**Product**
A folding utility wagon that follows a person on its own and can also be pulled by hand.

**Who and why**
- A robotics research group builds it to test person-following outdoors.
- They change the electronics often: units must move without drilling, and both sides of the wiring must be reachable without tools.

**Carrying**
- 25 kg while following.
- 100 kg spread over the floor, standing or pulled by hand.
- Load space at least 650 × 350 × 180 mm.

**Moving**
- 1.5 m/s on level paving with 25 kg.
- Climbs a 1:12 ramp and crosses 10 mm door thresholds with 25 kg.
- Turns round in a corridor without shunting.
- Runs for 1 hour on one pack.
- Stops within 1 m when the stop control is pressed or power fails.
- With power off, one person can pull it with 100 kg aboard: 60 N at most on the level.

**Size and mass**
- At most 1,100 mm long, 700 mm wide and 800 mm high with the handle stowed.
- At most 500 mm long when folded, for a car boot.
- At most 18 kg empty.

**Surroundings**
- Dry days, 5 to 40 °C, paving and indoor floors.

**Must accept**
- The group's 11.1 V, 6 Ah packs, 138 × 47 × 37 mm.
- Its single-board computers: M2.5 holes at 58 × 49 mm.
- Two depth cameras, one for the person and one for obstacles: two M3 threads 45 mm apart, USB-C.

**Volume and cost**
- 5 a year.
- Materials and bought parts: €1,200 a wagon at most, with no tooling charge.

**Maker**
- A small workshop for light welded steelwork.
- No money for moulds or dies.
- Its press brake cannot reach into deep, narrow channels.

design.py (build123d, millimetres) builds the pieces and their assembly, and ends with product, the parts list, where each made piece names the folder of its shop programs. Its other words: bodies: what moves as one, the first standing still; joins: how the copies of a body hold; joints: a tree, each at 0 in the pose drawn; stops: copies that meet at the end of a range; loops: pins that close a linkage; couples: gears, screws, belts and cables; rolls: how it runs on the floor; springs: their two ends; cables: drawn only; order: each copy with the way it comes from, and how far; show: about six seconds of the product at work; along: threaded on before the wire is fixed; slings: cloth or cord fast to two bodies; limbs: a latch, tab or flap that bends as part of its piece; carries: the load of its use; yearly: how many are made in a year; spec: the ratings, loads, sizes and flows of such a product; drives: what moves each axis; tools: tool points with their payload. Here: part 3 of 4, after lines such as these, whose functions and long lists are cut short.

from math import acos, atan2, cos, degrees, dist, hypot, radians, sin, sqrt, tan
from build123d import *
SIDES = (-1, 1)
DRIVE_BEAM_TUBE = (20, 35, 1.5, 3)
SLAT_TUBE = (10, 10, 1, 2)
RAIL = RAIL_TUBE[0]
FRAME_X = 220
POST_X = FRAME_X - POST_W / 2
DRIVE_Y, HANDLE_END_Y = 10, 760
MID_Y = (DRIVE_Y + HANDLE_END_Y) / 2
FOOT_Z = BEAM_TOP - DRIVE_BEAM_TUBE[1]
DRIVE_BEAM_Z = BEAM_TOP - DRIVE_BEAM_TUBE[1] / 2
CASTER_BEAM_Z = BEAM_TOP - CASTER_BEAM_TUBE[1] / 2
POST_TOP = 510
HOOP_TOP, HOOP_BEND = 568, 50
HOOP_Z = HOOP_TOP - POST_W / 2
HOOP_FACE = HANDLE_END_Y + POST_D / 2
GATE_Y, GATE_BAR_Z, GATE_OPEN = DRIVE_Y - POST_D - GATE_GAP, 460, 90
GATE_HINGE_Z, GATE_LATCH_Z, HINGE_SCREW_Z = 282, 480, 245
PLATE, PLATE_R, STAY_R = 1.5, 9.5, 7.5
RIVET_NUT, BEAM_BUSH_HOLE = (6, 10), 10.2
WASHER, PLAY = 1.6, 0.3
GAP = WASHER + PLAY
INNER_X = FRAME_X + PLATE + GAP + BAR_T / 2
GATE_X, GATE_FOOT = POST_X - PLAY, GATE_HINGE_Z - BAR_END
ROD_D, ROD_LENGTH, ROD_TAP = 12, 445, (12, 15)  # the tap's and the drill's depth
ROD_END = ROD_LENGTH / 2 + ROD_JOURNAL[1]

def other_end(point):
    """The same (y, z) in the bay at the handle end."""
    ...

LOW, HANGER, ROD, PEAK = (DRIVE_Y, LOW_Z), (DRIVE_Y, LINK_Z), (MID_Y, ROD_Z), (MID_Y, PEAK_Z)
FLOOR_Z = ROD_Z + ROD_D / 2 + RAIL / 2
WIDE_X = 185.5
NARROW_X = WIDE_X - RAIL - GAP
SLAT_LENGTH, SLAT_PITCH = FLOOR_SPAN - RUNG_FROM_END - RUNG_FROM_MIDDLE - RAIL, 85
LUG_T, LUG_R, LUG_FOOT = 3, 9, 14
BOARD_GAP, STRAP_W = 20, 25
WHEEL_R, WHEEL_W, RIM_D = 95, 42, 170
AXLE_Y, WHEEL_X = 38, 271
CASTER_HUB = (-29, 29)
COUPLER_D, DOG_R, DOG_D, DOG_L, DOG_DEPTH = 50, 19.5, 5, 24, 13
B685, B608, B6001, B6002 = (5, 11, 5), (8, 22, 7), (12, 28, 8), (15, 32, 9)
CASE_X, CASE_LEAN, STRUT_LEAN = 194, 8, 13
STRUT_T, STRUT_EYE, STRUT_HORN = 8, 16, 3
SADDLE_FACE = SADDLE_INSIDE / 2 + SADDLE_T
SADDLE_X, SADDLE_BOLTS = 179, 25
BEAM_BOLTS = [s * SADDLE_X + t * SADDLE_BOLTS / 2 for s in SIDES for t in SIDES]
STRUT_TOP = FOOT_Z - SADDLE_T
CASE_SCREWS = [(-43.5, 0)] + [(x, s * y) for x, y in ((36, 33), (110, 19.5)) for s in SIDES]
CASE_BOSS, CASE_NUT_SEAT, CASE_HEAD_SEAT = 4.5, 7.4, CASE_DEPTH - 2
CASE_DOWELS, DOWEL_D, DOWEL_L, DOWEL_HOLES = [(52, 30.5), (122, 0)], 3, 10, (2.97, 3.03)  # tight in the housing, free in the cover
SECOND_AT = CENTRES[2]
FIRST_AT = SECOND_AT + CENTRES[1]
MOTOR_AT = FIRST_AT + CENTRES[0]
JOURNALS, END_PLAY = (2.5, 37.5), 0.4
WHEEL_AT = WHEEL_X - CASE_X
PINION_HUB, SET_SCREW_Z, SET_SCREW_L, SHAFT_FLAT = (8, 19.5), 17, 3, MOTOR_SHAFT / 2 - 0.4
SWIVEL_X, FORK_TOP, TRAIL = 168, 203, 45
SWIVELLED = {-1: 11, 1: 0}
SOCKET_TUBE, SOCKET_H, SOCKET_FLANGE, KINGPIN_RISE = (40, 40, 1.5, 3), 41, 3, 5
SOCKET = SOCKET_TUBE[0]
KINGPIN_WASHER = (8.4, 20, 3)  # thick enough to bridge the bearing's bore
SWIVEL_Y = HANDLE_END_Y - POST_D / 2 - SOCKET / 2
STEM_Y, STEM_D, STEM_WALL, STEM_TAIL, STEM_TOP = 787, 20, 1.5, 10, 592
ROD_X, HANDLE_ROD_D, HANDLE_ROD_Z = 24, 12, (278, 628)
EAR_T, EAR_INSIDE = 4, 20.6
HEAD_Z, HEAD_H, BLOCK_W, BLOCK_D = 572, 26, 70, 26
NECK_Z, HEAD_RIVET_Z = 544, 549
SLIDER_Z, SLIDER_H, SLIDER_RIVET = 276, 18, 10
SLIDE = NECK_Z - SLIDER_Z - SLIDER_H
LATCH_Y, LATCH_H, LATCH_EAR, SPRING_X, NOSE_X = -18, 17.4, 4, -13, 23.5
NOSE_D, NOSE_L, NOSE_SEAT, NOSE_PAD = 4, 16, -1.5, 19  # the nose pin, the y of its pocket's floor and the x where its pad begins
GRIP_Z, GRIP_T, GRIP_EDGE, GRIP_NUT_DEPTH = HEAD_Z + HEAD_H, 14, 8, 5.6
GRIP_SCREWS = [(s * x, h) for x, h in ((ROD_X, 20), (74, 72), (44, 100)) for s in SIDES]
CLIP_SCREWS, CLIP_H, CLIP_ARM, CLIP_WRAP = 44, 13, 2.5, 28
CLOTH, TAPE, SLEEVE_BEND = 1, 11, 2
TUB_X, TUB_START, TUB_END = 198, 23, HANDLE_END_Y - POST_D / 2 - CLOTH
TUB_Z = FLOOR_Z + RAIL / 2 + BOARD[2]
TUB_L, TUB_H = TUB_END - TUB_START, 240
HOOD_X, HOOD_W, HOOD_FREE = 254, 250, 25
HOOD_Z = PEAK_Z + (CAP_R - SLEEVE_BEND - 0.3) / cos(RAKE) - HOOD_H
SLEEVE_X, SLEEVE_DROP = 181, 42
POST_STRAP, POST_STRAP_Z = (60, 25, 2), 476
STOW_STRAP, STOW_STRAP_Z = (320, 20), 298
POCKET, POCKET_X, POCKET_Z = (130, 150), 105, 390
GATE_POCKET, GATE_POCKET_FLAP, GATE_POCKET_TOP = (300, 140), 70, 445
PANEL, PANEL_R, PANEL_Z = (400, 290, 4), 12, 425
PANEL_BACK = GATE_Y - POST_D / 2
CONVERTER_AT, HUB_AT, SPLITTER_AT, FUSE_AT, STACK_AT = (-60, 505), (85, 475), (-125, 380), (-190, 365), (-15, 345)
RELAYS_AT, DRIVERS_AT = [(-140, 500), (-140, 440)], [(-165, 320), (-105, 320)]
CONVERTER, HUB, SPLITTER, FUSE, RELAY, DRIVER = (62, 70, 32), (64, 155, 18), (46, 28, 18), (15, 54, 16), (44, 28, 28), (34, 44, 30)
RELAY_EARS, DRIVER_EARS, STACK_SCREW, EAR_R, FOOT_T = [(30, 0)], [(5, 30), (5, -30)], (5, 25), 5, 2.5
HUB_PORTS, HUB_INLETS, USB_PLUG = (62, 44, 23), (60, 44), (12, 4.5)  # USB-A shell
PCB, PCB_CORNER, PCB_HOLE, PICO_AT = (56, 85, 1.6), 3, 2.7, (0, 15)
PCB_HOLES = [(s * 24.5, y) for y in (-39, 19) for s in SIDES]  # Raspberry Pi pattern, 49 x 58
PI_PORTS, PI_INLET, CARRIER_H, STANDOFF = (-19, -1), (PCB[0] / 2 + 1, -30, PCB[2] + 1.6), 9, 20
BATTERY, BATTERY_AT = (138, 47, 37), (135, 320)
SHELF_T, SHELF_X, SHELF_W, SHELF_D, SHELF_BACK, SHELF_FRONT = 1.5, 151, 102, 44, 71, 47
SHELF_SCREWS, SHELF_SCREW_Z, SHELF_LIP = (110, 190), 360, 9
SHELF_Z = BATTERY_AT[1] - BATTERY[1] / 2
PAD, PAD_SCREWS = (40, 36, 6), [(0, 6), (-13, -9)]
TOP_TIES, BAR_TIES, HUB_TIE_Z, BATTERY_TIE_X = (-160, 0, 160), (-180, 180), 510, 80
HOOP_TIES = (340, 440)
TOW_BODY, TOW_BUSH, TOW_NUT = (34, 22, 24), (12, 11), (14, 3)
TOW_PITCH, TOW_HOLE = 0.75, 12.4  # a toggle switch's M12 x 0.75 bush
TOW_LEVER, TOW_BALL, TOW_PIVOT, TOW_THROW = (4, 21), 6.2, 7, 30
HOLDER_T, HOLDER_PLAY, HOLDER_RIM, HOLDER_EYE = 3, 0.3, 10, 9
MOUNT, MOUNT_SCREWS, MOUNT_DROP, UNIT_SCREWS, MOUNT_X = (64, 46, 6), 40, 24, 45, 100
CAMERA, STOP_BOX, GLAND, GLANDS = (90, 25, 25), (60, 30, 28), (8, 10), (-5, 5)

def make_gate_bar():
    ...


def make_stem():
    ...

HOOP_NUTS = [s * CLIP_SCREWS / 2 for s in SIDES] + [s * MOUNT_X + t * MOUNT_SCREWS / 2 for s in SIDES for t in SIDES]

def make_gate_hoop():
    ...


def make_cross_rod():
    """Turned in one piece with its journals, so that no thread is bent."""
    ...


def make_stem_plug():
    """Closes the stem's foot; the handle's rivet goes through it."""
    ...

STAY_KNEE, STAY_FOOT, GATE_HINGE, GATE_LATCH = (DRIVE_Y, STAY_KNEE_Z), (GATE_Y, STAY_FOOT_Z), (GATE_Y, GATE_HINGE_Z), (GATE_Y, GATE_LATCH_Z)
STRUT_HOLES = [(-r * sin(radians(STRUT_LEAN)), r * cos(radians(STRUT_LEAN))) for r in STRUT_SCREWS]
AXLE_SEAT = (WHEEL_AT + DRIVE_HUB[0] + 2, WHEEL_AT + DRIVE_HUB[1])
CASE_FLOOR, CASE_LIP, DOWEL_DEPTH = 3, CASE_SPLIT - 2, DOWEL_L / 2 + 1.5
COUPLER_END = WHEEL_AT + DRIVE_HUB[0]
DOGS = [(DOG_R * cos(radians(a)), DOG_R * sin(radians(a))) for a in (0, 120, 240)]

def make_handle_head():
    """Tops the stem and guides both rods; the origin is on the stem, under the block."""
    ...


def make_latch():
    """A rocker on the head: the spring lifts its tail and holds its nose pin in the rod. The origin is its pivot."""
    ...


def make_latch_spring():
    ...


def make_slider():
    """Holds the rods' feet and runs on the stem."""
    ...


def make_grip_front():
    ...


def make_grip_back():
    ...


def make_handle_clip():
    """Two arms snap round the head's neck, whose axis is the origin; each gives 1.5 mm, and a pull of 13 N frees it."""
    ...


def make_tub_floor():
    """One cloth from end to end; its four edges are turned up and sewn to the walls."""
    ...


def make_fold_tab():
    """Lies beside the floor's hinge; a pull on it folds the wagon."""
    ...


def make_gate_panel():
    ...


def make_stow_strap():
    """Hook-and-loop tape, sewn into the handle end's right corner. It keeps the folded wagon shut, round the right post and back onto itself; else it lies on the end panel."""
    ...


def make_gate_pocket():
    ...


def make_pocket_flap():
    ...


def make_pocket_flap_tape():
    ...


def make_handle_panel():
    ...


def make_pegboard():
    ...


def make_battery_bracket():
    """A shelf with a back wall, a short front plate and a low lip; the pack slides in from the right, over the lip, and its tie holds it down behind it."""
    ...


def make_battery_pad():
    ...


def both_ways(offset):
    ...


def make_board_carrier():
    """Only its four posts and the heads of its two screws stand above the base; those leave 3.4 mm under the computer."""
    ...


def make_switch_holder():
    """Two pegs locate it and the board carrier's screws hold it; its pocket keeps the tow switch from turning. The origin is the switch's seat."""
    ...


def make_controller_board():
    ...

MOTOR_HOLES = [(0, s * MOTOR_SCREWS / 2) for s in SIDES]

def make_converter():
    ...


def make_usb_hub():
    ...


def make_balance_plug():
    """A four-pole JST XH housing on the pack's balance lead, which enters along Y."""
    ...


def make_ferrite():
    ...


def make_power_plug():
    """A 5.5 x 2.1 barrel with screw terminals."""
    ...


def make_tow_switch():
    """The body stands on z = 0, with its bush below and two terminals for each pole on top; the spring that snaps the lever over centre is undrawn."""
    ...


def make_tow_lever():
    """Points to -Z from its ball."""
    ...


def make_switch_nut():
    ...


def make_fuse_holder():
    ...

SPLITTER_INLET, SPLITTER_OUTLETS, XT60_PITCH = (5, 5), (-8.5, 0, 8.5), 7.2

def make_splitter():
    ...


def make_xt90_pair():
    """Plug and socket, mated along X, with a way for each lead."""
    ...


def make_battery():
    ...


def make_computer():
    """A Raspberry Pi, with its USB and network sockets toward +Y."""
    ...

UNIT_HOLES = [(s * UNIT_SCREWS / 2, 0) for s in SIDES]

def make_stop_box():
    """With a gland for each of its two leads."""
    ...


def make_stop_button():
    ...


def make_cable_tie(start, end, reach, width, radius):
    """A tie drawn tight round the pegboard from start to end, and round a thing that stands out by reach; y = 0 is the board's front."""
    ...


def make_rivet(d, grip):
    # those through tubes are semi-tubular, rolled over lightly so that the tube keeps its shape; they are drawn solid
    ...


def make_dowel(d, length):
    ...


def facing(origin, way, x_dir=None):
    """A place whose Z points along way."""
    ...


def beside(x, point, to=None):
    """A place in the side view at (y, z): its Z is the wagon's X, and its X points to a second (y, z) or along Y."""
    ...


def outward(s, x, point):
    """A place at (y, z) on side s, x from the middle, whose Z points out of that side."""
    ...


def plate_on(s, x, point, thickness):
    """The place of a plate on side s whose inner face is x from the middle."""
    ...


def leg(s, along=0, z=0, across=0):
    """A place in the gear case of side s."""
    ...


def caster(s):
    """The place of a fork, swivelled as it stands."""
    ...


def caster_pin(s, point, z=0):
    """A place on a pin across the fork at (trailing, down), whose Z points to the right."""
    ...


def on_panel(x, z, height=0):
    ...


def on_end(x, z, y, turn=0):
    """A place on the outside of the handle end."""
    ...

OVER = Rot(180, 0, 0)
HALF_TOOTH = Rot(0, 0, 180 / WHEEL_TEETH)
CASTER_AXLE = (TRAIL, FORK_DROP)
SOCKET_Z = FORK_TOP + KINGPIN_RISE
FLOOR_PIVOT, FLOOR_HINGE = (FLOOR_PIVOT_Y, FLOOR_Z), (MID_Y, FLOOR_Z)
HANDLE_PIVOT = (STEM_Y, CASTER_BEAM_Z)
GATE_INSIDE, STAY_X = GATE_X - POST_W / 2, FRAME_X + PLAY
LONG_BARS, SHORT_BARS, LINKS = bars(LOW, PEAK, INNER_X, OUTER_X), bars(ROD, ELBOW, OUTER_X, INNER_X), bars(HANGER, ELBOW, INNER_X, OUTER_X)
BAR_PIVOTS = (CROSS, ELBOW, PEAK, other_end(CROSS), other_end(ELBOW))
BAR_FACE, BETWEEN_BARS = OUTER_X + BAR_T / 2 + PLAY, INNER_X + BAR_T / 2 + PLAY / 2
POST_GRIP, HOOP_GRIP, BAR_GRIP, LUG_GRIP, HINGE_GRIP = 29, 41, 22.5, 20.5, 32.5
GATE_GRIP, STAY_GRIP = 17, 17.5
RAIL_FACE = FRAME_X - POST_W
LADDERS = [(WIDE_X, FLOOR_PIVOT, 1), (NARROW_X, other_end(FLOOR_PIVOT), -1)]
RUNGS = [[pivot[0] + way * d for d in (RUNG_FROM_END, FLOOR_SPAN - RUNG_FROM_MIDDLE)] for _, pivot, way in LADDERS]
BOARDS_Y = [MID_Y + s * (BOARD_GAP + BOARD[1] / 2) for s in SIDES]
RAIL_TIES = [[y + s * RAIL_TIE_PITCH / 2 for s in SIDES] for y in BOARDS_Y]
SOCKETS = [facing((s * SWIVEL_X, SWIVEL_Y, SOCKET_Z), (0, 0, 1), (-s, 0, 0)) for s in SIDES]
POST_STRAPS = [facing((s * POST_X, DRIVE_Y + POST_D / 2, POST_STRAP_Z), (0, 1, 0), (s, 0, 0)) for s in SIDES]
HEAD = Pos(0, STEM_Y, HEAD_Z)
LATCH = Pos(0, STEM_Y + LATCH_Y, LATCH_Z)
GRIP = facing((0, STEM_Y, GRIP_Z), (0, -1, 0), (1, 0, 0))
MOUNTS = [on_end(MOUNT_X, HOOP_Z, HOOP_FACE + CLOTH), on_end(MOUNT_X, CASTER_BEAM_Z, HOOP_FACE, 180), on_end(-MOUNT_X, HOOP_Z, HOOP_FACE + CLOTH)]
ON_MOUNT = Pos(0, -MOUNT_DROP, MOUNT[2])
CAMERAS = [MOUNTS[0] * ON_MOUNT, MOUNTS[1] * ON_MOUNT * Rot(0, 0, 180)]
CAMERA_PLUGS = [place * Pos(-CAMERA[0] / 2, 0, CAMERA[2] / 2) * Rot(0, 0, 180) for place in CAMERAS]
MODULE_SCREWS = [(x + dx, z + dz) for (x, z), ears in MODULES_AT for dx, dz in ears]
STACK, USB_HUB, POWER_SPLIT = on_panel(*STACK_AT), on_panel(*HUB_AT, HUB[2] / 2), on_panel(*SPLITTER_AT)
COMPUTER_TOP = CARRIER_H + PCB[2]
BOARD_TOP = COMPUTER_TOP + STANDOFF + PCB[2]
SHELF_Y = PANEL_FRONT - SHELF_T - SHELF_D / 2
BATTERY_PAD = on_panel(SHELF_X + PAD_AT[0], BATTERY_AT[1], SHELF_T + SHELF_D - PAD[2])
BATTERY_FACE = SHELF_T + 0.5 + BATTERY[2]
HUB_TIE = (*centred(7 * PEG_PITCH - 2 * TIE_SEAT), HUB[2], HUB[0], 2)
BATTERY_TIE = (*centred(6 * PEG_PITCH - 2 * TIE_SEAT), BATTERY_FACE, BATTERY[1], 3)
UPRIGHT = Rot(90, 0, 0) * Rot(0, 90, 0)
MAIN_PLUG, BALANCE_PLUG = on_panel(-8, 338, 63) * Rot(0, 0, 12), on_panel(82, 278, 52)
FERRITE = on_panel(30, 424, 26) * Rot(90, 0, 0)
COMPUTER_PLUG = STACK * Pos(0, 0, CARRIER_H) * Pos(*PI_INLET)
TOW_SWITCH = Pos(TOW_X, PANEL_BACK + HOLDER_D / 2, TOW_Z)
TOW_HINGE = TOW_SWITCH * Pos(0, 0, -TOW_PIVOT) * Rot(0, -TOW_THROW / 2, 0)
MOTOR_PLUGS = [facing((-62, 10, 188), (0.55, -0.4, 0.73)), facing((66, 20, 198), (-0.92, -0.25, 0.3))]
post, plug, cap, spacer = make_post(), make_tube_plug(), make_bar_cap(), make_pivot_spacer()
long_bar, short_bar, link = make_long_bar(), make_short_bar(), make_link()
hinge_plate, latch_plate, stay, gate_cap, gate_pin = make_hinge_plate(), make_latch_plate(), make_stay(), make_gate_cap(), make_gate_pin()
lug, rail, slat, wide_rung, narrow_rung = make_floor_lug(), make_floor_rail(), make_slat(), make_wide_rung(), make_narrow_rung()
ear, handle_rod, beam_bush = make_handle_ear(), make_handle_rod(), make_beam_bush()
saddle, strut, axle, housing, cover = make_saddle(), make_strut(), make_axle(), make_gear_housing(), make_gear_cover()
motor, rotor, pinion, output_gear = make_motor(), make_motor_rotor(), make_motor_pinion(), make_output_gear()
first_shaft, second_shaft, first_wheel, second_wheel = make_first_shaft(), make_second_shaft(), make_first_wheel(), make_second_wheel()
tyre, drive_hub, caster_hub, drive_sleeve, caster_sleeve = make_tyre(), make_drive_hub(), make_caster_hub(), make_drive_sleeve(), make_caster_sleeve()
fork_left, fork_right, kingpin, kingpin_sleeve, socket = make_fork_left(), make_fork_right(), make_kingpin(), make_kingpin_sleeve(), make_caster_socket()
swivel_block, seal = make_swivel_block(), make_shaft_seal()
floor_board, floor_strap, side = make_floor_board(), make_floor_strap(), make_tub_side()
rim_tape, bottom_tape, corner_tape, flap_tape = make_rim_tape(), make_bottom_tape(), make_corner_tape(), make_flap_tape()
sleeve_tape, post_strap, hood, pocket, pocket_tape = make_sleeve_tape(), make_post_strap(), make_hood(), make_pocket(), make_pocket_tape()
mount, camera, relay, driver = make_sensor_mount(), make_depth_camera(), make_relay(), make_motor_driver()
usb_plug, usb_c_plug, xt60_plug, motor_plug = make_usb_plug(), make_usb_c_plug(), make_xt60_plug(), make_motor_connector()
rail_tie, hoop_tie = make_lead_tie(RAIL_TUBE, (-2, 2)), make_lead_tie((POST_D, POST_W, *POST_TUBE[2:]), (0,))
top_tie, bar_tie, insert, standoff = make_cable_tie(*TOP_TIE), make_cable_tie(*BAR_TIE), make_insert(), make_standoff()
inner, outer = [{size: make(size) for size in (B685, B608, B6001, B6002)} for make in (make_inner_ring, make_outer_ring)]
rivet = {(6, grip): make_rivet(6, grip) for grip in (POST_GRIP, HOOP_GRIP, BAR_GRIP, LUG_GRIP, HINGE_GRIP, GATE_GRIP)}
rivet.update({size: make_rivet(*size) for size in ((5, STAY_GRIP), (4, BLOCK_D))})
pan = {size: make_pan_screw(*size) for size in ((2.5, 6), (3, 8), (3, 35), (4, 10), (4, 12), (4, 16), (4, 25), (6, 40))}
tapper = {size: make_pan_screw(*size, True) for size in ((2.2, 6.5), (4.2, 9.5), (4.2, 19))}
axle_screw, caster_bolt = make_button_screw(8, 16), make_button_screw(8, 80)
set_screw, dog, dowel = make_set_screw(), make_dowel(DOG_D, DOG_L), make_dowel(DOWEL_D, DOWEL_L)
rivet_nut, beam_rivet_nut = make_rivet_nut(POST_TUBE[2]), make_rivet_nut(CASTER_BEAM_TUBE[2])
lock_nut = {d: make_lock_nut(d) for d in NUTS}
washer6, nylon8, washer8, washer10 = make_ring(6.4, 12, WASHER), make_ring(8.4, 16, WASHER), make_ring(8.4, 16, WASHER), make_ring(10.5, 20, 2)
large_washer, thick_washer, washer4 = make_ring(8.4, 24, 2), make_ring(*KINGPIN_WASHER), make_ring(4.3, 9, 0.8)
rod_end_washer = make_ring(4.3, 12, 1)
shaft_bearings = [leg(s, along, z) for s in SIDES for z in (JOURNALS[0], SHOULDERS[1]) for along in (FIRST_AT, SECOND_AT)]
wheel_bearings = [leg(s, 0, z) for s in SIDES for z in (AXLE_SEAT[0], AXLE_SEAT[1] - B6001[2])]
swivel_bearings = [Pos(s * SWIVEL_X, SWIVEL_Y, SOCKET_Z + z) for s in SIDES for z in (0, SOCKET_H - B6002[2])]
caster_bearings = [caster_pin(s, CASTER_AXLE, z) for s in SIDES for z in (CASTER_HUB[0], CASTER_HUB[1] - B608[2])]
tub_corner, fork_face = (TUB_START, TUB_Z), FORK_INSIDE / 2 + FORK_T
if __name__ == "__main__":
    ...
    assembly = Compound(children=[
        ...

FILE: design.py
        Pos(0, GATE_Y, 0) * make_gate_hoop(),  # Gate hoop-1
        Pos(0, PANEL_BACK + RAIL / 2, GATE_BAR_Z) * make_gate_bar(),  # Gate bar-1
        *[facing((s * POST_X, y, z), (0, 0, way), (1, 0, 0)) * plug for y, z, way in ((DRIVE_Y, POST_TOP, 1), (DRIVE_Y, FOOT_Z, -1), (HANDLE_END_Y, FOOT_Z, -1)) for s in SIDES],  # Tube plug
        *[plate_on(s, FRAME_X, LOW, PLATE) * hinge_plate for s in SIDES],  # Hinge plate
        *[plate_on(s, FRAME_X, HANGER, PLATE) * latch_plate for s in SIDES],  # Latch plate
        *[outward(s, GATE_X, GATE_HINGE) * Rot(0, 0, -90 * s) * gate_cap for s in SIDES],  # Gate cap
        *[plate_on(s, STAY_X, STAY_KNEE, PLATE) * stay for s in SIDES],  # Stay
        *[outward(s, FRAME_X, (DRIVE_Y, HINGE_SCREW_Z)) * rivet_nut for s in SIDES],  # Rivet nut
        *[on_end(x, HOOP_Z, HOOP_FACE) * rivet_nut for x in HOOP_NUTS],  # Rivet nut
        *[place * rivet_nut for place in POST_STRAPS],  # Rivet nut
        *[on_end(MOUNT_X + s * MOUNT_SCREWS / 2, CASTER_BEAM_Z, HOOP_FACE) * beam_rivet_nut for s in SIDES],  # Beam rivet nut
        *[outward(s, FRAME_X + PLATE, (DRIVE_Y, HINGE_SCREW_Z)) * pan[4, 10] for s in SIDES],  # Hinge screw
        *[outward(s, GATE_INSIDE + GATE_GRIP, GATE_HINGE) * rivet[6, GATE_GRIP] for s in SIDES],  # Gate rivet
        *[outward(s, RAIL_FACE + STAY_GRIP, STAY_KNEE) * rivet[5, STAY_GRIP] for s in SIDES],  # Stay knee rivet
        *[outward(s, GATE_INSIDE + STAY_GRIP, STAY_FOOT) * rivet[5, STAY_GRIP] for s in SIDES],  # Stay foot rivet
        *[outward(s, FRAME_X + PLATE, GATE_LATCH) * gate_pin for s in SIDES],  # Gate pin

        *[beside(*bar) * long_bar for bar in LONG_BARS],  # Long bar
        *[beside(*bar) * short_bar for bar in SHORT_BARS],  # Short bar
        *[beside(*bar) * link for bar in LINKS],  # Link
        *[beside(x, at, to) * Rot(0, 0, 180) * cap for x, a, b in SHORT_BARS + LINKS for at, to in ((a, b), (b, a))],  # Bar cap
        *[outward(s, RAIL_FACE + POST_GRIP, at) * rivet[6, POST_GRIP] for s in SIDES for at in (LOW, HANGER)],  # Post rivet
        *[outward(s, FRAME_X + PLATE + PLAY / 2, at) * washer6 for s in SIDES for at in (LOW, HANGER)],  # Post washer
        *[outward(s, RAIL_FACE + HOOP_GRIP, other_end(at)) * rivet[6, HOOP_GRIP] for s in SIDES for at in (LOW, HANGER)],  # Hoop rivet
        *[outward(s, FRAME_X, other_end(at)) * spacer for s in SIDES for at in (LOW, HANGER)],  # Pivot spacer
        *[outward(s, BETWEEN_BARS, other_end(at)) * washer6 for s in SIDES for at in (LOW, HANGER)],  # Hoop washer
        *[outward(s, BAR_FACE, at) * rivet[6, BAR_GRIP] for s in SIDES for at in BAR_PIVOTS],  # Bar rivet
        *[outward(s, BETWEEN_BARS, at) * washer6 for s in SIDES for at in BAR_PIVOTS],  # Bar washer
        Pos(0, *ROD) * make_cross_rod(),  # Cross rod-1
        *[outward(s, ROD_END, ROD) * rod_end_washer for s in SIDES],  # Rod end washer
        *[outward(s, ROD_END + 1, ROD) * pan[4, 10] for s in SIDES],  # Rod screw
        *[outward(s, x, ROD) * nylon8 for s in SIDES for x in (BETWEEN_BARS, BAR_FACE)],  # Rod washer

        *[beside(s * x, pivot, FLOOR_HINGE) * rail for x, pivot, _ in LADDERS for s in SIDES],  # Floor rail
        *[Pos(0, y, FLOOR_Z) * wide_rung for y in RUNGS[0]],  # Wide rung
        *[Pos(0, y, FLOOR_Z) * narrow_rung for y in RUNGS[1]],  # Narrow rung
        *[Pos(k * SLAT_PITCH, sum(ys) / 2, FLOOR_Z + (RAIL - SLAT_TUBE[1]) / 2) * Rot(0, 0, 90) * slat for ys in RUNGS for k in (-1, 0, 1)],  # Slat
        *[facing((s * (x + RAIL / 2 + GAP + LUG_T / 2) - way * LUG_T / 2, *pivot), (way, 0, 0), (0, way, 0)) * lug for x, pivot, way in LADDERS for s in SIDES],  # Floor lug
        *[outward(s, x - RAIL / 2 - PLAY + LUG_GRIP, pivot) * rivet[6, LUG_GRIP] for x, pivot, _ in LADDERS for s in SIDES],  # Lug rivet
        *[outward(s, WIDE_X + RAIL / 2 + PLAY, FLOOR_HINGE) * rivet[6, HINGE_GRIP] for s in SIDES],  # Floor rivet
        *[outward(s, x + RAIL / 2 + PLAY / 2, at) * washer6 for x, at in ((WIDE_X, FLOOR_PIVOT), (NARROW_X, other_end(FLOOR_PIVOT)), (NARROW_X, FLOOR_HINGE)) for s in SIDES],  # Floor washer
        *[Pos(0, y, FLOOR_Z + RAIL / 2) * floor_board for y in BOARDS_Y],  # Floor board
        *[Pos(s * SLAT_PITCH, sum(ys) / 2 + s * (SLAT_LENGTH - STRAP_W) / 2, FLOOR_Z + RAIL / 2 - SLAT_TUBE[1] - CLOTH) * Rot(0, 0, 90) * floor_strap for ys in RUNGS for s in SIDES],  # Floor strap

        *[facing((x, DRIVE_Y + DRIVE_BEAM_TUBE[0] / 2, DRIVE_BEAM_Z), (0, -1, 0)) * beam_bush for x in BEAM_BOLTS],  # Beam bush

        *[Pos(s * SADDLE_X, DRIVE_Y, STRUT_TOP) * saddle for s in SIDES],  # Saddle
        *[facing((x, DRIVE_Y - SADDLE_FACE, DRIVE_BEAM_Z), (0, -1, 0)) * pan[6, 40] for x in BEAM_BOLTS],  # Beam screw
        *[facing((x, DRIVE_Y + SADDLE_FACE, DRIVE_BEAM_Z), (0, 1, 0)) * lock_nut[6] for x in BEAM_BOLTS],  # Beam nut
        *[plate_on(s, CASE_X - STRUT_T, (AXLE_Y, WHEEL_R), STRUT_T) * strut for s in SIDES],  # Strut
        *[leg(s) * axle for s in SIDES],  # Axle
        *[leg(s, 0, -STRUT_T) * OVER * large_washer for s in SIDES],  # Axle washer
        *[leg(s, 0, -STRUT_T - 2) * OVER * axle_screw for s in SIDES],  # Axle screw
        *[outward(s, CASE_X - STRUT_T, (AXLE_Y + y, WHEEL_R + z)) * OVER * tapper[4.2, 19] for s in SIDES for y, z in STRUT_HOLES],  # Strut screw
        *[leg(s) * housing for s in SIDES],  # Gear housing
        *[leg(s) * cover for s in SIDES],  # Gear cover
        *[leg(s, x, CASE_LIP - DOWEL_L / 2, y) * dowel for s in SIDES for x, y in CASE_DOWELS],  # Case dowel
        *[leg(s, 0, JOURNALS[1]) * seal for s in SIDES],  # Shaft seal
        *[leg(s, x, CASE_HEAD_SEAT, y) * pan[3, 35] for s in SIDES for x, y in CASE_SCREWS],  # Case screw
        *[leg(s, x, CASE_NUT_SEAT, y) * OVER * lock_nut[3] for s in SIDES for x, y in CASE_SCREWS],  # Case nut
        *[leg(s, MOTOR_AT) * motor for s in SIDES],  # Motor
        *[leg(s, MOTOR_AT) * rotor for s in SIDES],  # Motor rotor
        *[leg(s, MOTOR_AT, CASE_FLOOR, y) * pan[3, 8] for s in SIDES for _, y in MOTOR_HOLES],  # Motor screw
        *[leg(s, MOTOR_AT) * pinion for s in SIDES],  # Motor pinion
        *[leg(s, MOTOR_AT + SHAFT_FLAT + SET_SCREW_L, SET_SCREW_Z) * Rot(0, 90, 0) * set_screw for s in SIDES],  # Pinion screw
        *[leg(s, FIRST_AT) * first_shaft for s in SIDES],  # First shaft
        *[leg(s, FIRST_AT) * HALF_TOOTH * first_wheel for s in SIDES],  # First wheel
        *[leg(s, SECOND_AT) * second_shaft for s in SIDES],  # Second shaft
        *[leg(s, SECOND_AT) * HALF_TOOTH * second_wheel for s in SIDES],  # Second wheel
        *[leg(s) * HALF_TOOTH * output_gear for s in SIDES],  # Output gear
        *[leg(s) * HALF_TOOTH * Pos(*at, COUPLER_END - DOG_DEPTH) * dog for s in SIDES for at in DOGS],  # Drive dog
        *[place * inner[B685] for place in shaft_bearings],  # Shaft bearing inner
        *[place * outer[B685] for place in shaft_bearings],  # Shaft bearing outer
        *[leg(s, 0, WHEEL_AT) * HALF_TOOTH * drive_hub for s in SIDES],  # Drive hub
        *[place * inner[B6001] for place in wheel_bearings],  # Wheel bearing inner
        *[place * outer[B6001] for place in wheel_bearings],  # Wheel bearing outer
        *[leg(s, 0, AXLE_SEAT[0] + B6001[2]) * drive_sleeve for s in SIDES],  # Drive sleeve
        *[leg(s, 0, AXLE_SEAT[1]) * washer10 for s in SIDES],  # Wheel washer
        *[leg(s, 0, AXLE_SEAT[1] + 2) * lock_nut[10] for s in SIDES],  # Wheel nut
        *[outward(s, WHEEL_X, (AXLE_Y, WHEEL_R)) * tyre for s in SIDES],  # Tyre

        *[place * facing((0, 0, 0), (1, 0, 0), (0, 0, 1)) * socket for place in SOCKETS],  # Caster socket
        *[place * swivel_block for place in SOCKETS],  # Swivel block
        *[place * facing((SOCKET / 2, 0, SOCKET_H / 2), (1, 0, 0)) * tapper[4.2, 9.5] for place in SOCKETS],  # Socket screw
        *[place * inner[B6002] for place in swivel_bearings],  # Swivel bearing inner
        *[place * outer[B6002] for place in swivel_bearings],  # Swivel bearing outer
        *[Pos(s * SWIVEL_X, SWIVEL_Y, FORK_TOP) * kingpin for s in SIDES],  # Kingpin
        *[Pos(s * SWIVEL_X, SWIVEL_Y, SOCKET_Z + B6002[2]) * kingpin_sleeve for s in SIDES],  # Kingpin sleeve
        *[Pos(s * SWIVEL_X, SWIVEL_Y, SOCKET_Z + SOCKET_H) * thick_washer for s in SIDES],  # Kingpin washer
        *[Pos(s * SWIVEL_X, SWIVEL_Y, SOCKET_Z + SOCKET_H + KINGPIN_WASHER[2]) * axle_screw for s in SIDES],  # Kingpin screw
        *[caster(s) * fork_left for s in SIDES],  # Fork left
        *[caster(s) * fork_right for s in SIDES],  # Fork right
        *[caster_pin(s, CASTER_AXLE) * caster_hub for s in SIDES],  # Caster hub
        *[caster_pin(s, CASTER_AXLE) * tyre for s in SIDES],  # Tyre
        *[place * inner[B608] for place in caster_bearings],  # Caster bearing inner
        *[place * outer[B608] for place in caster_bearings],  # Caster bearing outer
        *[caster_pin(s, CASTER_AXLE, CASTER_HUB[0] + B608[2]) * caster_sleeve for s in SIDES],  # Caster sleeve
        *[caster_pin(s, CASTER_AXLE, z) * washer8 for s in SIDES for z in (CASTER_HUB[0] - WASHER, CASTER_HUB[1])],  # Caster washer
        *[caster_pin(s, CASTER_AXLE, -fork_face) * OVER * caster_bolt for s in SIDES],  # Caster screw
        *[caster_pin(s, CASTER_AXLE, fork_face) * lock_nut[8] for s in SIDES],  # Caster nut

        *[plate_on(s, EAR_INSIDE / 2, HANDLE_PIVOT, EAR_T) * ear for s in SIDES],  # Handle ear
        outward(1, EAR_INSIDE / 2 + EAR_T, HANDLE_PIVOT) * make_rivet(6, EAR_INSIDE + 2 * EAR_T),  # Handle rivet-1
        facing((0, STEM_Y, 0), (0, 1, 0), (0, 0, 1)) * make_stem(),  # Stem-1
        Pos(0, STEM_Y, CASTER_BEAM_Z - STEM_TAIL) * OVER * make_stem_plug(),  # Stem plug-1
        *[facing((s * ROD_X, STEM_Y, 0), (0, 1, 0), (0, 0, 1)) * handle_rod for s in SIDES],  # Handle rod
        HEAD * make_handle_head(),  # Handle head-1
        Pos(0, STEM_Y, SLIDER_Z) * make_slider(),  # Slider-1
        *[facing((x, STEM_Y + BLOCK_D / 2, z), (0, 1, 0)) * rivet[4, BLOCK_D] for x, z in ((0, HEAD_RIVET_Z), *[(s * ROD_X, SLIDER_Z + SLIDER_RIVET) for s in SIDES])],  # Block rivet
        LATCH * make_latch(),  # Latch-1
        LATCH * Pos(0, 0, HEAD_H / 2) * make_rivet(3, HEAD_H),  # Latch rivet-1
        LATCH * facing((NOSE_X, NOSE_SEAT, 0), (0, 1, 0)) * make_dowel(NOSE_D, NOSE_L),  # Latch nose-1
        LATCH * facing((SPRING_X, -1, 0), (0, 1, 0)) * make_latch_spring(),  # Latch spring-1
        GRIP * make_grip_front(),  # Grip front-1
        GRIP * Rot(0, 180, 0) * make_grip_back(),  # Grip back-1
        *[GRIP * Pos(*at, GRIP_T - 2.5) * pan[4, 25] for at in GRIP_SCREWS],  # Grip screw
        *[GRIP * Pos(*at, GRIP_NUT_DEPTH - GRIP_T) * OVER * lock_nut[4] for at in GRIP_SCREWS],  # Grip nut
        Pos(0, STEM_Y, HOOP_Z) * make_handle_clip(),  # Handle clip-1
        *[on_end(s * CLIP_SCREWS / 2, HOOP_Z, HOOP_FACE + CLOTH + CLIP_ARM) * pan[4, 12] for s in SIDES],  # Clip screw

        Pos(0, TUB_START + TUB_L / 2, TUB_Z) * make_tub_floor(),  # Tub floor-1
        Pos(0, MID_Y - BOARD_GAP, TUB_Z + CLOTH) * make_fold_tab(),  # Fold tab-1
        *[facing((s * (TUB_X + CLOTH), y, TUB_Z), (-s, 0, 0), (0, -s, 0)) * side for s, y in zip(SIDES, (TUB_START, TUB_END))],  # Tub side
        *[plate_on(s, TUB_X + t * CLOTH, tub_corner, CLOTH) * rim_tape for s in SIDES for t in SIDES],  # Rim tape
        *[plate_on(s, TUB_X + CLOTH, (TUB_START + TUB_L / 2, TUB_Z + TAPE / 2), CLOTH) * bottom_tape for s in SIDES],  # Bottom tape
        *[plate_on(s, TUB_X + CLOTH, (y, TUB_Z + TUB_H / 2), CLOTH) * corner_tape for s in SIDES for y in (TUB_START + TAPE / 2, TUB_END - TAPE / 2)],  # Corner tape
        *[facing((s * (HOOD_X + CLOTH), MID_Y, HOOD_Z), (-s, 0, 0), (0, -s, 0)) * hood for s in SIDES],  # Hood
        facing((0, TUB_START, TUB_Z), (0, -1, 0), (1, 0, 0)) * make_gate_panel(),  # Gate panel-1
        *[facing((0, y, TUB_Z), (0, -1, 0), (1, 0, 0)) * flap_tape for y in (TUB_START - CLOTH, TUB_START + CLOTH)],  # Flap tape
        facing((0, TUB_START - CLOTH, GATE_POCKET_TOP - GATE_POCKET[1] / 2), (0, -1, 0), (1, 0, 0)) * make_gate_pocket(),  # Gate pocket-1
        facing((0, TUB_START - 2 * CLOTH, GATE_POCKET_TOP), (0, -1, 0), (-1, 0, 0)) * make_pocket_flap(),  # Pocket flap-1
        facing((0, TUB_START - 3 * CLOTH, GATE_POCKET_TOP), (0, -1, 0), (-1, 0, 0)) * make_pocket_flap_tape(),  # Pocket flap tape-1
        *[place * post_strap for place in POST_STRAPS],  # Post strap
        *[place * Pos(0, 0, POST_STRAP[2]) * washer4 for place in POST_STRAPS],  # Strap washer
        *[place * Pos(0, 0, POST_STRAP[2] + 0.8) * pan[4, 12] for place in POST_STRAPS],  # Strap screw
        on_end(TUB_X - STOW_STRAP[0] / 2, STOW_STRAP_Z, TUB_END + CLOTH) * make_stow_strap(),  # Stow strap-1
        Pos(0, HANDLE_END_Y, HOOP_TOP + CLOTH) * OVER * make_handle_panel(),  # Handle panel-1
        *[facing((s * SLEEVE_X, HANDLE_END_Y, HOOP_TOP + 2 * CLOTH), (0, 0, -1), (s, 0, 0)) * sleeve_tape for s in SIDES],  # Sleeve tape
        *[on_end(s * POCKET_X, POCKET_Z, TUB_END + CLOTH) * pocket for s in SIDES],  # Pocket
        *[on_end(s * POCKET_X, POCKET_Z + (POCKET[1] - TAPE) / 2, TUB_END + 2 * CLOTH) * pocket_tape for s in SIDES],  # Pocket tape

        *[place * mount for place in MOUNTS],  # Sensor mount
        *[place * Pos(s * MOUNT_SCREWS / 2, 0, MOUNT[2]) * pan[4, 16] for place in MOUNTS for s in SIDES],  # Mount screw
        *[place * Pos(x, -MOUNT_DROP, 3) * OVER * pan[3, 8] for place in MOUNTS for x, _ in UNIT_HOLES],  # Unit screw
        *[place * camera for place in CAMERAS],  # Depth camera
        *[place * usb_c_plug for place in CAMERA_PLUGS],  # Camera plug
        MOUNTS[2] * ON_MOUNT * make_stop_box(),  # Stop box-1
        MOUNTS[2] * ON_MOUNT * Pos(0, 0, STOP_BOX[2]) * make_stop_button(),  # Stop button-1
        *[facing((s * x, y, FLOOR_Z), (0, -s, 0), (s, 0, 0)) * rail_tie for (x, _, _), ys in zip(LADDERS, RAIL_TIES) for s in SIDES for y in ys],  # Rail tie
        *[facing((s * POST_X, HANDLE_END_Y, z), (0, 0, -s), (0, 1, 0)) * hoop_tie for s in SIDES for z in HOOP_TIES],  # Hoop tie

        on_panel(0, PANEL_Z, -PANEL[2]) * make_pegboard(),  # Pegboard-1
        *[on_panel(x, HOOP_Z) * UPRIGHT * top_tie for x in TOP_TIES],  # Top tie
        *[on_panel(x, GATE_BAR_Z) * UPRIGHT * bar_tie for x in BAR_TIES],  # Bar tie
        on_panel(*CONVERTER_AT) * make_converter(),  # Converter-1
        on_panel(*HUB_AT) * make_usb_hub(),  # USB hub-1
        on_panel(HUB_AT[0], HUB_TIE_Z) * Rot(90, 0, 0) * make_cable_tie(*HUB_TIE),  # Hub tie-1
        POWER_SPLIT * make_splitter(),  # Splitter-1
        on_panel(*FUSE_AT) * make_fuse_holder(),  # Fuse holder-1
        *[on_panel(*at) * relay for at in RELAYS_AT],  # Relay
        *[on_panel(*at) * driver for at in DRIVERS_AT],  # Motor driver
        *[on_panel(*at, FOOT_T) * pan[4, 12] for at in MODULE_SCREWS],  # Module screw
        *[on_panel(*at, -PANEL[2]) * OVER * lock_nut[4] for at in MODULE_SCREWS],  # Module nut
        *[USB_HUB * Pos(HUB[0] / 2, y) * usb_plug for y in HUB_PORTS],  # USB plug
        USB_HUB * Pos(-HUB[0] / 2, HUB_INLETS[1]) * Rot(0, 0, 180) * usb_plug,  # USB plug-4
        *[STACK * Pos(x, PCB[1] / 2 + 2, COMPUTER_TOP + 10) * Rot(0, 0, 90) * usb_plug for x in PI_PORTS],  # USB plug
        USB_HUB * Pos(-HUB[0] / 2, HUB_INLETS[0]) * Rot(0, 0, 180) * make_power_plug(),  # Power plug-1
        POWER_SPLIT * Pos(*SPLITTER_INLET, SPLITTER[2]) * xt60_plug,  # Battery plug-1
        *[POWER_SPLIT * Pos(-SPLITTER[0] / 2, y, SPLITTER[2] / 2) * Rot(0, -90, 0) * Rot(0, 0, 90) * xt60_plug for y in SPLITTER_OUTLETS],  # Branch plug
        STACK * make_board_carrier(),  # Board carrier-1
        *[STACK * Pos(*at, FOOT_T) * pan[4, 16] for at in both_ways(STACK_SCREW)],  # Carrier screw
        *[STACK * Pos(*at, -PANEL[2] - HOLDER_T) * OVER * lock_nut[4] for at in both_ways(STACK_SCREW)],  # Carrier nut
        TOW_SWITCH * make_switch_holder(),  # Switch holder-1
        TOW_SWITCH * make_tow_switch(),  # Tow switch-1
        TOW_HINGE * make_tow_lever(),  # Tow lever-1
        TOW_SWITCH * Pos(0, 0, -HOLDER_T) * OVER * make_switch_nut(),  # Switch nut-1
        *[STACK * Pos(*at, CARRIER_H) * insert for at in PCB_HOLES],  # Insert
        STACK * Pos(0, 0, CARRIER_H) * make_computer(),  # Computer-1
        COMPUTER_PLUG * usb_c_plug,  # Computer plug-1
        *[STACK * Pos(*at, COMPUTER_TOP) * standoff for at in PCB_HOLES],  # Standoff
        STACK * Pos(0, 0, BOARD_TOP - PCB[2]) * make_controller_board(),  # Controller board-1
        *[STACK * Pos(*at, BOARD_TOP) * pan[2.5, 6] for at in PCB_HOLES],  # Board screw
        Pos(SHELF_X, SHELF_Y, SHELF_Z - SHELF_T) * make_battery_bracket(),  # Battery bracket-1
        *[on_panel(x, SHELF_SCREW_Z, SHELF_T) * pan[4, 12] for x in SHELF_SCREWS],  # Bracket screw
        *[on_panel(x, SHELF_SCREW_Z, -PANEL[2]) * OVER * lock_nut[4] for x in SHELF_SCREWS],  # Bracket nut
        BATTERY_PAD * make_battery_pad(),  # Battery pad-1
        *[BATTERY_PAD * Pos(*at, PAD[2] + SHELF_T) * tapper[2.2, 6.5] for at in PAD_SCREWS],  # Pad screw
        on_panel(*BATTERY_AT, BATTERY_FACE - BATTERY[2]) * make_battery(),  # Battery-1
        on_panel(BATTERY_TIE_X, BATTERY_AT[1]) * UPRIGHT * make_cable_tie(*BATTERY_TIE),  # Battery tie-1
        MAIN_PLUG * make_xt90_pair(),  # Main plug-1
        BALANCE_PLUG * make_balance_plug(),  # Balance plug-1
        FERRITE * make_ferrite(),  # Ferrite-1
        *[place * motor_plug for place in MOTOR_PLUGS],  # Motor plug
    ])


# ---------------------------------------------------------------- product

def n(piece, *numbers):
    """The names of some copies of a piece."""
    return [f"{piece}-{k}" for k in numbers]


def run(piece, count, block=1):
    """The names of so many copies of a piece: the first lot of that size, or a later one."""
    return n(piece, *range((block - 1) * count + 1, block * count + 1))


def one(number, *pieces):
    """The copy of that number of several pieces."""
    return [f"{piece}-{number}" for piece in pieces]


def point(place):
    return [round(v, 3) for v in place.position]


def way(place, local=(0, 0, 1)):
    return [round(v, 5) for v in (place * Pos(*local)).position - place.position]


def made(material, finish, *names, **more):
    return {name: {"folder": name.lower().replace(" ", "_"), "material": material, "finish": finish, **more} for name in names}


def standard(size, *names, **more):
    return {name: {"bought": size, **more} for name in names}


def unit(name, finish, grams, **more):
    return {"bought": name, "finish": finish, "grams": grams, **more}


def thread(d, pitch, start, end, at=(0, 0), male=False):
    return {"male": male, "d": d, "pitch": pitch, "from": [*at, start], "to": [*at, end]}


def joined(how, first, others):
    return [[first, other, how] for other in others]


def paired(how, firsts, seconds):
    return [[a, b, how] for a, b in zip(firsts, seconds)]


def hinge(name, on, moves, at, axis=(1, 0, 0), **more):
    return {"name": name, "type": "hinge", "on": on, "moves": moves, "at": list(at), "axis": list(axis), **more}


def put(copies, source=None, travel=30):
    return {"put": [copies] if isinstance(copies, str) else copies, **({"from": list(source), "travel": travel} if source else {})}


def group(name, steps, source, travel):
    """Builds a group aside, and puts it in."""
    return [{"group": name, "steps": steps}, put("@" + name, source, travel)]


def tied(copies):
    return {"put": copies, "in_place": "tied"}


FRAME_PAINT, BLACK, CREAM, BINDING = "#4b4c50 paint", "#232325 plastic", "#ece5c0 fabric", "#2c2c2e fabric"
MOTOR_NAME = "brushed DC motor RS-550 12 V 70 W 13000 rpm with Hall encoder"
STOP_NAME = "latching emergency stop button in a box, NC 24 V 3 A"
TOW_NAME = "toggle switch DPST, on-off, latching, 30 A 24 V DC, M12 bush"
UNIT_THREADS = [thread(3, 0.5, 0, 6.5, at) for at in UNIT_HOLES]
PIECES = {
    **made("mild steel S235", FRAME_PAINT, "Drive beam", "Post", "Caster beam", "Handle hoop", "Gate hoop", "Gate bar", "Hinge plate", "Latch plate",
           "Stay", "Short bar", "Link", "Floor rail", "Wide rung", "Narrow rung", "Slat", "Floor lug",
           "Caster socket", "Fork left", "Fork right", "Handle ear", "Stem", "Handle rod"),
    **made("steel C45", "zinc steel", "Cross rod",
           threads=[{"male": False, "d": 4, "pitch": 0.7, "from": [s * ROD_END, 0, 0], "to": [s * (ROD_END - ROD_TAP[0]), 0, 0]} for s in SIDES]),
    **made("structural steel S355", FRAME_PAINT, "Saddle", "Strut", "Kingpin"),
    **made("structural steel S355", "blackened steel", "Pivot spacer"),
    **made("steel C45", "zinc steel", "Axle"),
    **made("steel C45", "steel", "Motor pinion", "First shaft", "Second shaft", "First wheel", "Second wheel"),
    **made("aluminium 6061-T6", FRAME_PAINT, "Long bar"),
    **made("aluminium 6061-T6", "aluminium", "Drive sleeve", "Caster sleeve", "Kingpin sleeve", "Beam bush"),
    **made("acetal (POM)", "white plastic", "Output gear"),
    **made("PA12", BLACK, "Tube plug", "Stem plug", "Bar cap", "Gate cap", "Swivel block", "Gear housing", "Gear cover", "Drive hub", "Caster hub", "Handle head", "Slider",
           "Latch", "Grip front", "Grip back", "Sensor mount", "Board carrier", "Switch holder", "Battery pad", "Handle clip"),
    **made("spring steel", "steel", "Latch spring"),
    **made("fabric", CREAM, "Tub floor", "Tub side", "Hood", "Gate panel", "Handle panel", "Pocket", "Gate pocket", "Pocket flap"),
    **made("fabric", BINDING, "Fold tab", "Floor strap", "Rim tape", "Bottom tape", "Corner tape", "Flap tape", "Sleeve tape",
           "Pocket tape", "Pocket flap tape", "Post strap", "Stow strap"),
    **made("PP", BLACK, "Floor board"),
    **made("MDF", "#d6b77f paint", "Pegboard"),
    **made("steel DC01", "zinc steel", "Battery bracket"),
    **made("FR4", "green", "Controller board"),
    **standard(f"RIVET 6x{POST_GRIP}", "Post rivet"), **standard(f"RIVET 6x{HOOP_GRIP}", "Hoop rivet"), **standard(f"RIVET 6x{BAR_GRIP}", "Bar rivet"),
    **standard(f"RIVET 6x{LUG_GRIP}", "Lug rivet"), **standard(f"RIVET 6x{HINGE_GRIP}", "Floor rivet"), **standard(f"RIVET 4x{BLOCK_D}", "Block rivet"),
    **standard(f"RIVET 6x{GATE_GRIP}", "Gate rivet"), **standard(f"RIVET 5x{STAY_GRIP}", "Stay knee rivet", "Stay foot rivet"),
    **standard(f"RIVET 6x{EAR_INSIDE + 2 * EAR_T:g}", "Handle rivet"), **standard(f"RIVET 3x{HEAD_H}", "Latch rivet"),
    **standard("NYLON M6", "Post washer", "Hoop washer", "Bar washer", "Floor washer", finish=BLACK), **standard("NYLON M8", "Rod washer", finish=BLACK),
    **standard("ISO7089 M4", "Strap washer"), **standard("ISO7089 M8", "Caster washer"), **standard("ISO7089 M10", "Wheel washer"),
    **standard("ISO7045 M2.5x6", "Board screw"), **standard("ISO7045 M3x8", "Motor screw", "Unit screw"),
    **standard("ISO7045 M3x35", "Case screw"), **standard("ISO7045 M4x10", "Hinge screw", "Rod screw"),
    **standard("ISO7045 M4x12", "Bracket screw", "Clip screw", "Module screw", "Strap screw"),
    **standard("ISO7045 M4x16", "Mount screw", "Carrier screw"), **standard("ISO7045 M4x25", "Grip screw"),
    **standard("ISO7045 M6x40", "Beam screw"),
    **standard("ISO4026 M2.5x3", "Pinion screw"), **standard("ISO7380 M8x16", "Axle screw", "Kingpin screw", finish="blackened steel"),
    **standard("ISO7380 M8x80", "Caster screw"),
    **standard("TAPPING 2.2x6.5", "Pad screw"), **standard("TAPPING 4.2x9.5", "Socket screw"), **standard("TAPPING 4.2x19", "Strut screw"),
    **standard("ISO10511 M3", "Case nut"), **standard("ISO10511 M4", "Grip nut", "Carrier nut", "Bracket nut", "Module nut"),
    **standard("ISO7040 M6", "Beam nut"), **standard("ISO7040 M8", "Caster nut"), **standard("ISO7040 M10", "Wheel nut"),
    **standard(f"ISO2338 {DOG_D}x{DOG_L}", "Drive dog"), **standard(f"ISO2338 {DOWEL_D}x{DOWEL_L}", "Case dowel"),
    **standard(f"ISO2338 {NOSE_D}x{NOSE_L}", "Latch nose"), **standard("INSERT M2.5x5", "Insert"),
    **standard("BEARING 685", "Shaft bearing inner", "Shaft bearing outer"), **standard("BEARING 6001", "Wheel bearing inner", "Wheel bearing outer"),
    **standard("BEARING 6002", "Swivel bearing inner", "Swivel bearing outer"), **standard("BEARING 608", "Caster bearing inner", "Caster bearing outer"),
    **{name: unit("blind rivet nut M4, 6 x 10, knurled, flush head", "zinc steel", 1.2, material="steel", set=True, threads=[thread(4, 0.7, 0, -RIVET_NUT[1])])
       for name in ("Rivet nut", "Beam rivet nut")},
    "Kingpin washer": unit("hardened spacing washer 8.4 x 20 x 3", "zinc steel", 6, material="steel"),
    "Gate pin": unit("quick-release detent pin 5 x 17", "zinc steel", 6, material="steel"),
    "Shaft seal": unit("radial shaft seal 50 x 58 x 4, NBR", "black rubber", 4, material="rubber NBR"),
    "Tyre": unit("solid rubber tyre 190 x 42 with a centre bead, to stretch onto a 170 rim", "#38383a rubber", 280, material="rubber NR"),
    "Axle washer": unit("large washer ISO 7093, 8.4 x 24 x 2", "blackened steel", 6, material="steel"),
    "Rod end washer": unit("large washer ISO 7093, 4.3 x 12 x 1", "zinc steel", 0.8, material="steel"),
    "Standoff": unit("hexagon standoff M2.5, 20 long, male and female", "brass", 3, material="brass",
                     threads=[thread(2.5, 0.45, 0, -6, male=True), thread(2.5, 0.45, STANDOFF, STANDOFF - 7)]),
    "Motor": unit(MOTOR_NAME, "#2a2a2c paint", 160, material="steel", threads=[thread(3, 0.5, 0, -6, at) for at in MOTOR_HOLES]),
    "Motor rotor": unit(MOTOR_NAME, "steel", 80, material="steel"),
    "Battery": unit("LiPo pack 11.1 V 6000 mAh 50C, hard case, with protection board and thermistor", "#2b3563 plastic", 420),
    "Converter": unit("DC-DC converter 8-20 V to 5 V 10 A, finned and potted, with mounting ears", "#a4a2a6 paint", 170, material="aluminium"),
    "USB hub": unit("powered USB 3 hub, 5 V, 7 ports, one of them 3 A", "#555b6a plastic", 140),
    "Splitter": unit("XT60 power splitter 60 A, three outlets, with mounting ears", "#f0c020 plastic", 35),
    "Fuse holder": unit("three-way mini blade fuse holder with 15 A, 15 A and 7.5 A fuses", BLACK, 22),
    "Relay": unit("changeover power relay 12 V, NO 80 A, NC 60 A, in its socket with a mounting tab", BLACK, 50),
    "Tow switch": unit(TOW_NAME, BLACK, 38, threads=[thread(TOW_BUSH[0], TOW_PITCH, 0, -TOW_BUSH[1], male=True)]),
    "Tow lever": unit(TOW_NAME, "chrome", 4),
    "Switch nut": unit("panel nut M12 x 0.75, 14 across flats, nickel plated", "chrome", 1.5, material="brass", threads=[thread(TOW_BUSH[0], TOW_PITCH, 0, TOW_NUT[1])]),
    "Motor driver": unit("H-bridge motor driver 6-24 V 20 A with current limit, potted, with mounting ears", BLACK, 55),
    "Computer": unit("Raspberry Pi 4 single-board computer 5 V 3 A", "#2f6b4a plastic", 48),
    "Depth camera": unit("USB colour and depth camera 5 V 0.7 A", "#a8aaae paint", 72, threads=UNIT_THREADS),
    "Stop box": unit(STOP_NAME, "#f0c020 plastic", 40, threads=UNIT_THREADS),
    "Stop button": unit(STOP_NAME, "#c0281e plastic", 10),
    "USB plug": unit("USB-A plug, moulded on its lead", "#3c3f47 plastic", 6),

    **{name: unit("USB-C plug, moulded on its lead", "#3c3f47 plastic", 4) for name in ("Camera plug", "Computer plug")},
    "Balance plug": unit("JST XH housing, 4 poles, on the pack's balance lead", "white plastic", 1),
    "Ferrite": unit("ferrite sleeve, moulded on its lead", "#a9a4ac plastic", 8),
    "Power plug": unit("barrel plug 5.5 x 2.1 with screw terminals", "#2c7a5a plastic", 6),
    "Battery plug": unit("XT60 plug 60 A", "#f0c020 plastic", 5),
    "Branch plug": unit("XT60 plug 60 A, black", BLACK, 5),
    "Main plug": unit("XT90 plug and socket 90 A, in line", "#f0c020 plastic", 16),
    "Motor plug": unit("keyed in-line plug and socket, 6 poles, 20 A", BLACK, 12),
    "Top tie": unit("cable tie 2.5 x 150", BLACK, 0.4, material="PA6", flexible=True),
    **{name: unit("cable tie 2.5 x 100", BLACK, 0.3, material="PA6", flexible=True) for name in ("Bar tie", "Rail tie", "Hoop tie")},
    "Hub tie": unit("cable tie 2.5 x 200, tan", "#b98560 plastic", 0.6, material="PA6", flexible=True),
    "Battery tie": unit("releasable cable tie 2.5 x 250", BLACK, 0.7, material="PA6", flexible=True),
}

X, Y, Z, BACK, BELOW = (1, 0, 0), (0, 1, 0), (0, 0, 1), (0, -1, 0), (0, 0, -1)
FORWARD = (-1, 0, 0)
HANDS = [(1, -1, "left"), (2, 1, "right")]
BAR_NAMES = run("Long bar", 4) + run("Short bar", 4) + run("Link", 4)


def capped(bar):
    """A bar with its caps; the long bars, which are solid, have none."""
    lot = BAR_NAMES.index(bar) - len(LONG_BARS) + 1
    return [bar] + (run("Bar cap", 2, lot) if lot > 0 else [])


def bar_step(name):
    """Caps a bar, and lays it on from the side of its own layer."""
    bar, *caps = capped(name)
    x, start, end = (LONG_BARS + SHORT_BARS + LINKS)[BAR_NAMES.index(name)]
    along = way(beside(0, start, end), X)
    source = (SIDES[x > 0] * SIDES[abs(x) > INNER_X], 0, 0)
    if not caps:
        return [put(bar, source, 30)]
    return group(name.lower(), [put(bar), *[put(cap, [s * v for v in along], 20) for cap, s in zip(caps, SIDES)]], source, 30)


def bearing(kind, number):
    return one(number, f"{kind} bearing inner", f"{kind} bearing outer")


# The tub's end wall hangs on the posts and stays up when the gate is lowered; its zips are left out
# Pivot rivets, their washers and the cross rod turn freely in both their bars, but are listed with one
# Cloth is listed with the body that it lies nearest to, and its slings name the two that it folds between
# The output gear and its wheel, which turn together by dogs with 2 degrees of play, are one body
BODIES = {
    "frame": ["Drive beam-1"],
    "gate": (one(1, "Gate hoop", "Gate bar", "Pegboard", "Converter", "USB hub", "Hub tie", "Splitter", "Fuse holder", "Power plug", "Battery plug",
                 "Board carrier", "Computer", "Computer plug", "Controller board", "Battery bracket", "Battery pad", "Battery", "Battery tie",
                 "Main plug", "Balance plug", "Ferrite", "Switch holder", "Tow switch", "Switch nut")
             + [copy for count, pieces in ((2, ("Gate cap", "Stay foot rivet", "Bar tie", "Relay", "Motor driver", "Carrier screw", "Carrier nut",
                                                "Bracket screw", "Bracket nut", "Pad screw")), (3, ("Top tie", "Branch plug")),
                                           (4, ("Insert", "Standoff", "Board screw")), (6, ("USB plug",)), (len(MODULE_SCREWS), ("Module screw", "Module nut")))
                for piece in pieces for copy in run(piece, count)]),
    "tow lever": ["Tow lever-1"],
    "rear floor": (n("Floor rail", 1, 2) + run("Wide rung", 2) + run("Slat", 3) + run("Floor rivet", 2) + n("Floor washer", 5, 6)
                   + one(1, "Floor board", "Tub floor", "Fold tab") + run("Floor strap", 2) + run("Tub side", 2) + run("Bottom tape", 2)
                   + run("Rail tie", 4)),
    "front floor": n("Floor rail", 3, 4) + run("Narrow rung", 2) + run("Slat", 3, 2) + ["Floor board-2"] + run("Floor strap", 2, 2) + run("Rail tie", 4, 2),
    "handle end": (one(1, "Caster beam", "Handle hoop", "Handle rivet", "Handle clip", "Handle panel", "Stow strap", "Stop box", "Stop button")
                   + n("Tube plug", 5, 6) + run("Hoop rivet", 4) + run("Pivot spacer", 4) + run("Hoop washer", 4) + n("Floor lug", 3, 4) + n("Lug rivet", 3, 4) + n("Floor washer", 3, 4)
                   + run("Caster socket", 2) + run("Swivel block", 2) + run("Socket screw", 2) + run("Swivel bearing outer", 4) + run("Handle ear", 2)
                   + run("Clip screw", 2) + run("Sleeve tape", 2) + run("Pocket", 2) + run("Pocket tape", 2) + run("Hoop tie", 4) + run("Camera plug", 2)
                   + n("Rivet nut", *range(3, 9)) + run("Beam rivet nut", 2) + run("Sensor mount", 3) + run("Mount screw", 6) + run("Unit screw", 6) + run("Depth camera", 2)),
    "handle": one(1, "Stem", "Handle head", "Block rivet", "Stem plug", "Latch rivet", "Latch spring"),
    "latch": one(1, "Latch", "Latch nose"),
    "grip": one(1, "Slider", "Grip front", "Grip back") + run("Handle rod", 2) + n("Block rivet", 2, 3) + run("Grip screw", 6) + run("Grip nut", 6),
}
FOLDED, LAID_DOWN, UNLATCHED, UNCLIPPED, PIN_DRAWN = 77.8, 119.3, 10.3, 6, 25
CLIP_ARMS = [{"name": f"{hand} clip arm", "of": "Handle clip-1", "box": [[min(8 * s, 17 * s), -13.4, -CLIP_H], [max(8 * s, 17 * s), 12, CLIP_H]],
              "at": [8 * s, STEM_Y - 12, HOOP_Z], "axis": [0, 0, -s], "range": [0, UNCLIPPED]} for _, s, hand in HANDS]
ARMS_OPEN = {arm["name"]: UNCLIPPED for arm in CLIP_ARMS}
PINS_OUT = {f"{hand} gate pin": PIN_DRAWN for _, _, hand in HANDS}
JOINTS = [
    # folded, its weight spreads it with about 10 N, which the stow strap holds
    hinge("fold", "frame", "rear floor", (0, *FLOOR_PIVOT), range=[0, FOLDED], lifted=True, after={f"{hand} swivel": 180 - SWIVELLED[s] for _, s, hand in HANDS}),
    hinge("floor middle", "rear floor", "front floor", (0, *FLOOR_HINGE)),
    hinge("floor end", "front floor", "handle end", (0, *other_end(FLOOR_PIVOT))),
    hinge("gate", "frame", "gate", (0, *GATE_HINGE), range=[0, GATE_OPEN], holds_by=["Gate pin-1", "Latch plate-1"]),
    # as drawn, to the right, the switch is closed for driving; to the left it is open for towing
    hinge("tow switch", "gate", "tow lever", point(TOW_HINGE), Y, range=[0, TOW_THROW], holds_by=one(1, "Tow switch", "Tow lever")),
    # let go, the handle lies down with its grip on the ground, so no weight can lever it against a stop
    hinge("handle tilt", "handle end", "handle", (0, *HANDLE_PIVOT), FORWARD, range=[0, LAID_DOWN], holds_by="hand", after=ARMS_OPEN),
    hinge("latch", "handle", "latch", point(LATCH), BELOW, range=[0, UNLATCHED]),
    {"name": "handle slide", "type": "slide", "on": "handle", "moves": "grip", "at": [0, STEM_Y, SLIDER_Z], "axis": list(Z),
     "range": [0, SLIDE], "after": {"latch": UNLATCHED}, "holds_by": "hand"},
]
STOPS = [
    {"joint": "fold", "at": 0, "between": ["Floor rail-1", "Cross rod-1"]},
    {"joint": "fold", "at": FOLDED, "between": ["Wide rung-2", "Floor rail-3"]},
    *[{"joint": "gate", "at": at, "between": ["Stay-1", "Stay knee rivet-1"]} for at in (0, GATE_OPEN)],
    *[{"joint": "tow switch", "at": at, "between": one(1, "Tow lever", "Tow switch")} for at in (0, TOW_THROW)],
    {"joint": "handle tilt", "at": 0, "between": ["Handle head-1", "Handle clip-1"]},
    {"joint": "handle slide", "at": 0, "between": ["Grip front-1", "Handle head-1"]},
    {"joint": "handle slide", "at": SLIDE, "between": ["Slider-1", "Handle head-1"]},
    *[{"joint": "latch", "at": at, "between": ["Latch-1", "Handle head-1"]} for at in (0, UNLATCHED)],
]
LOOPS, COUPLES, DRIVES = [], [], []
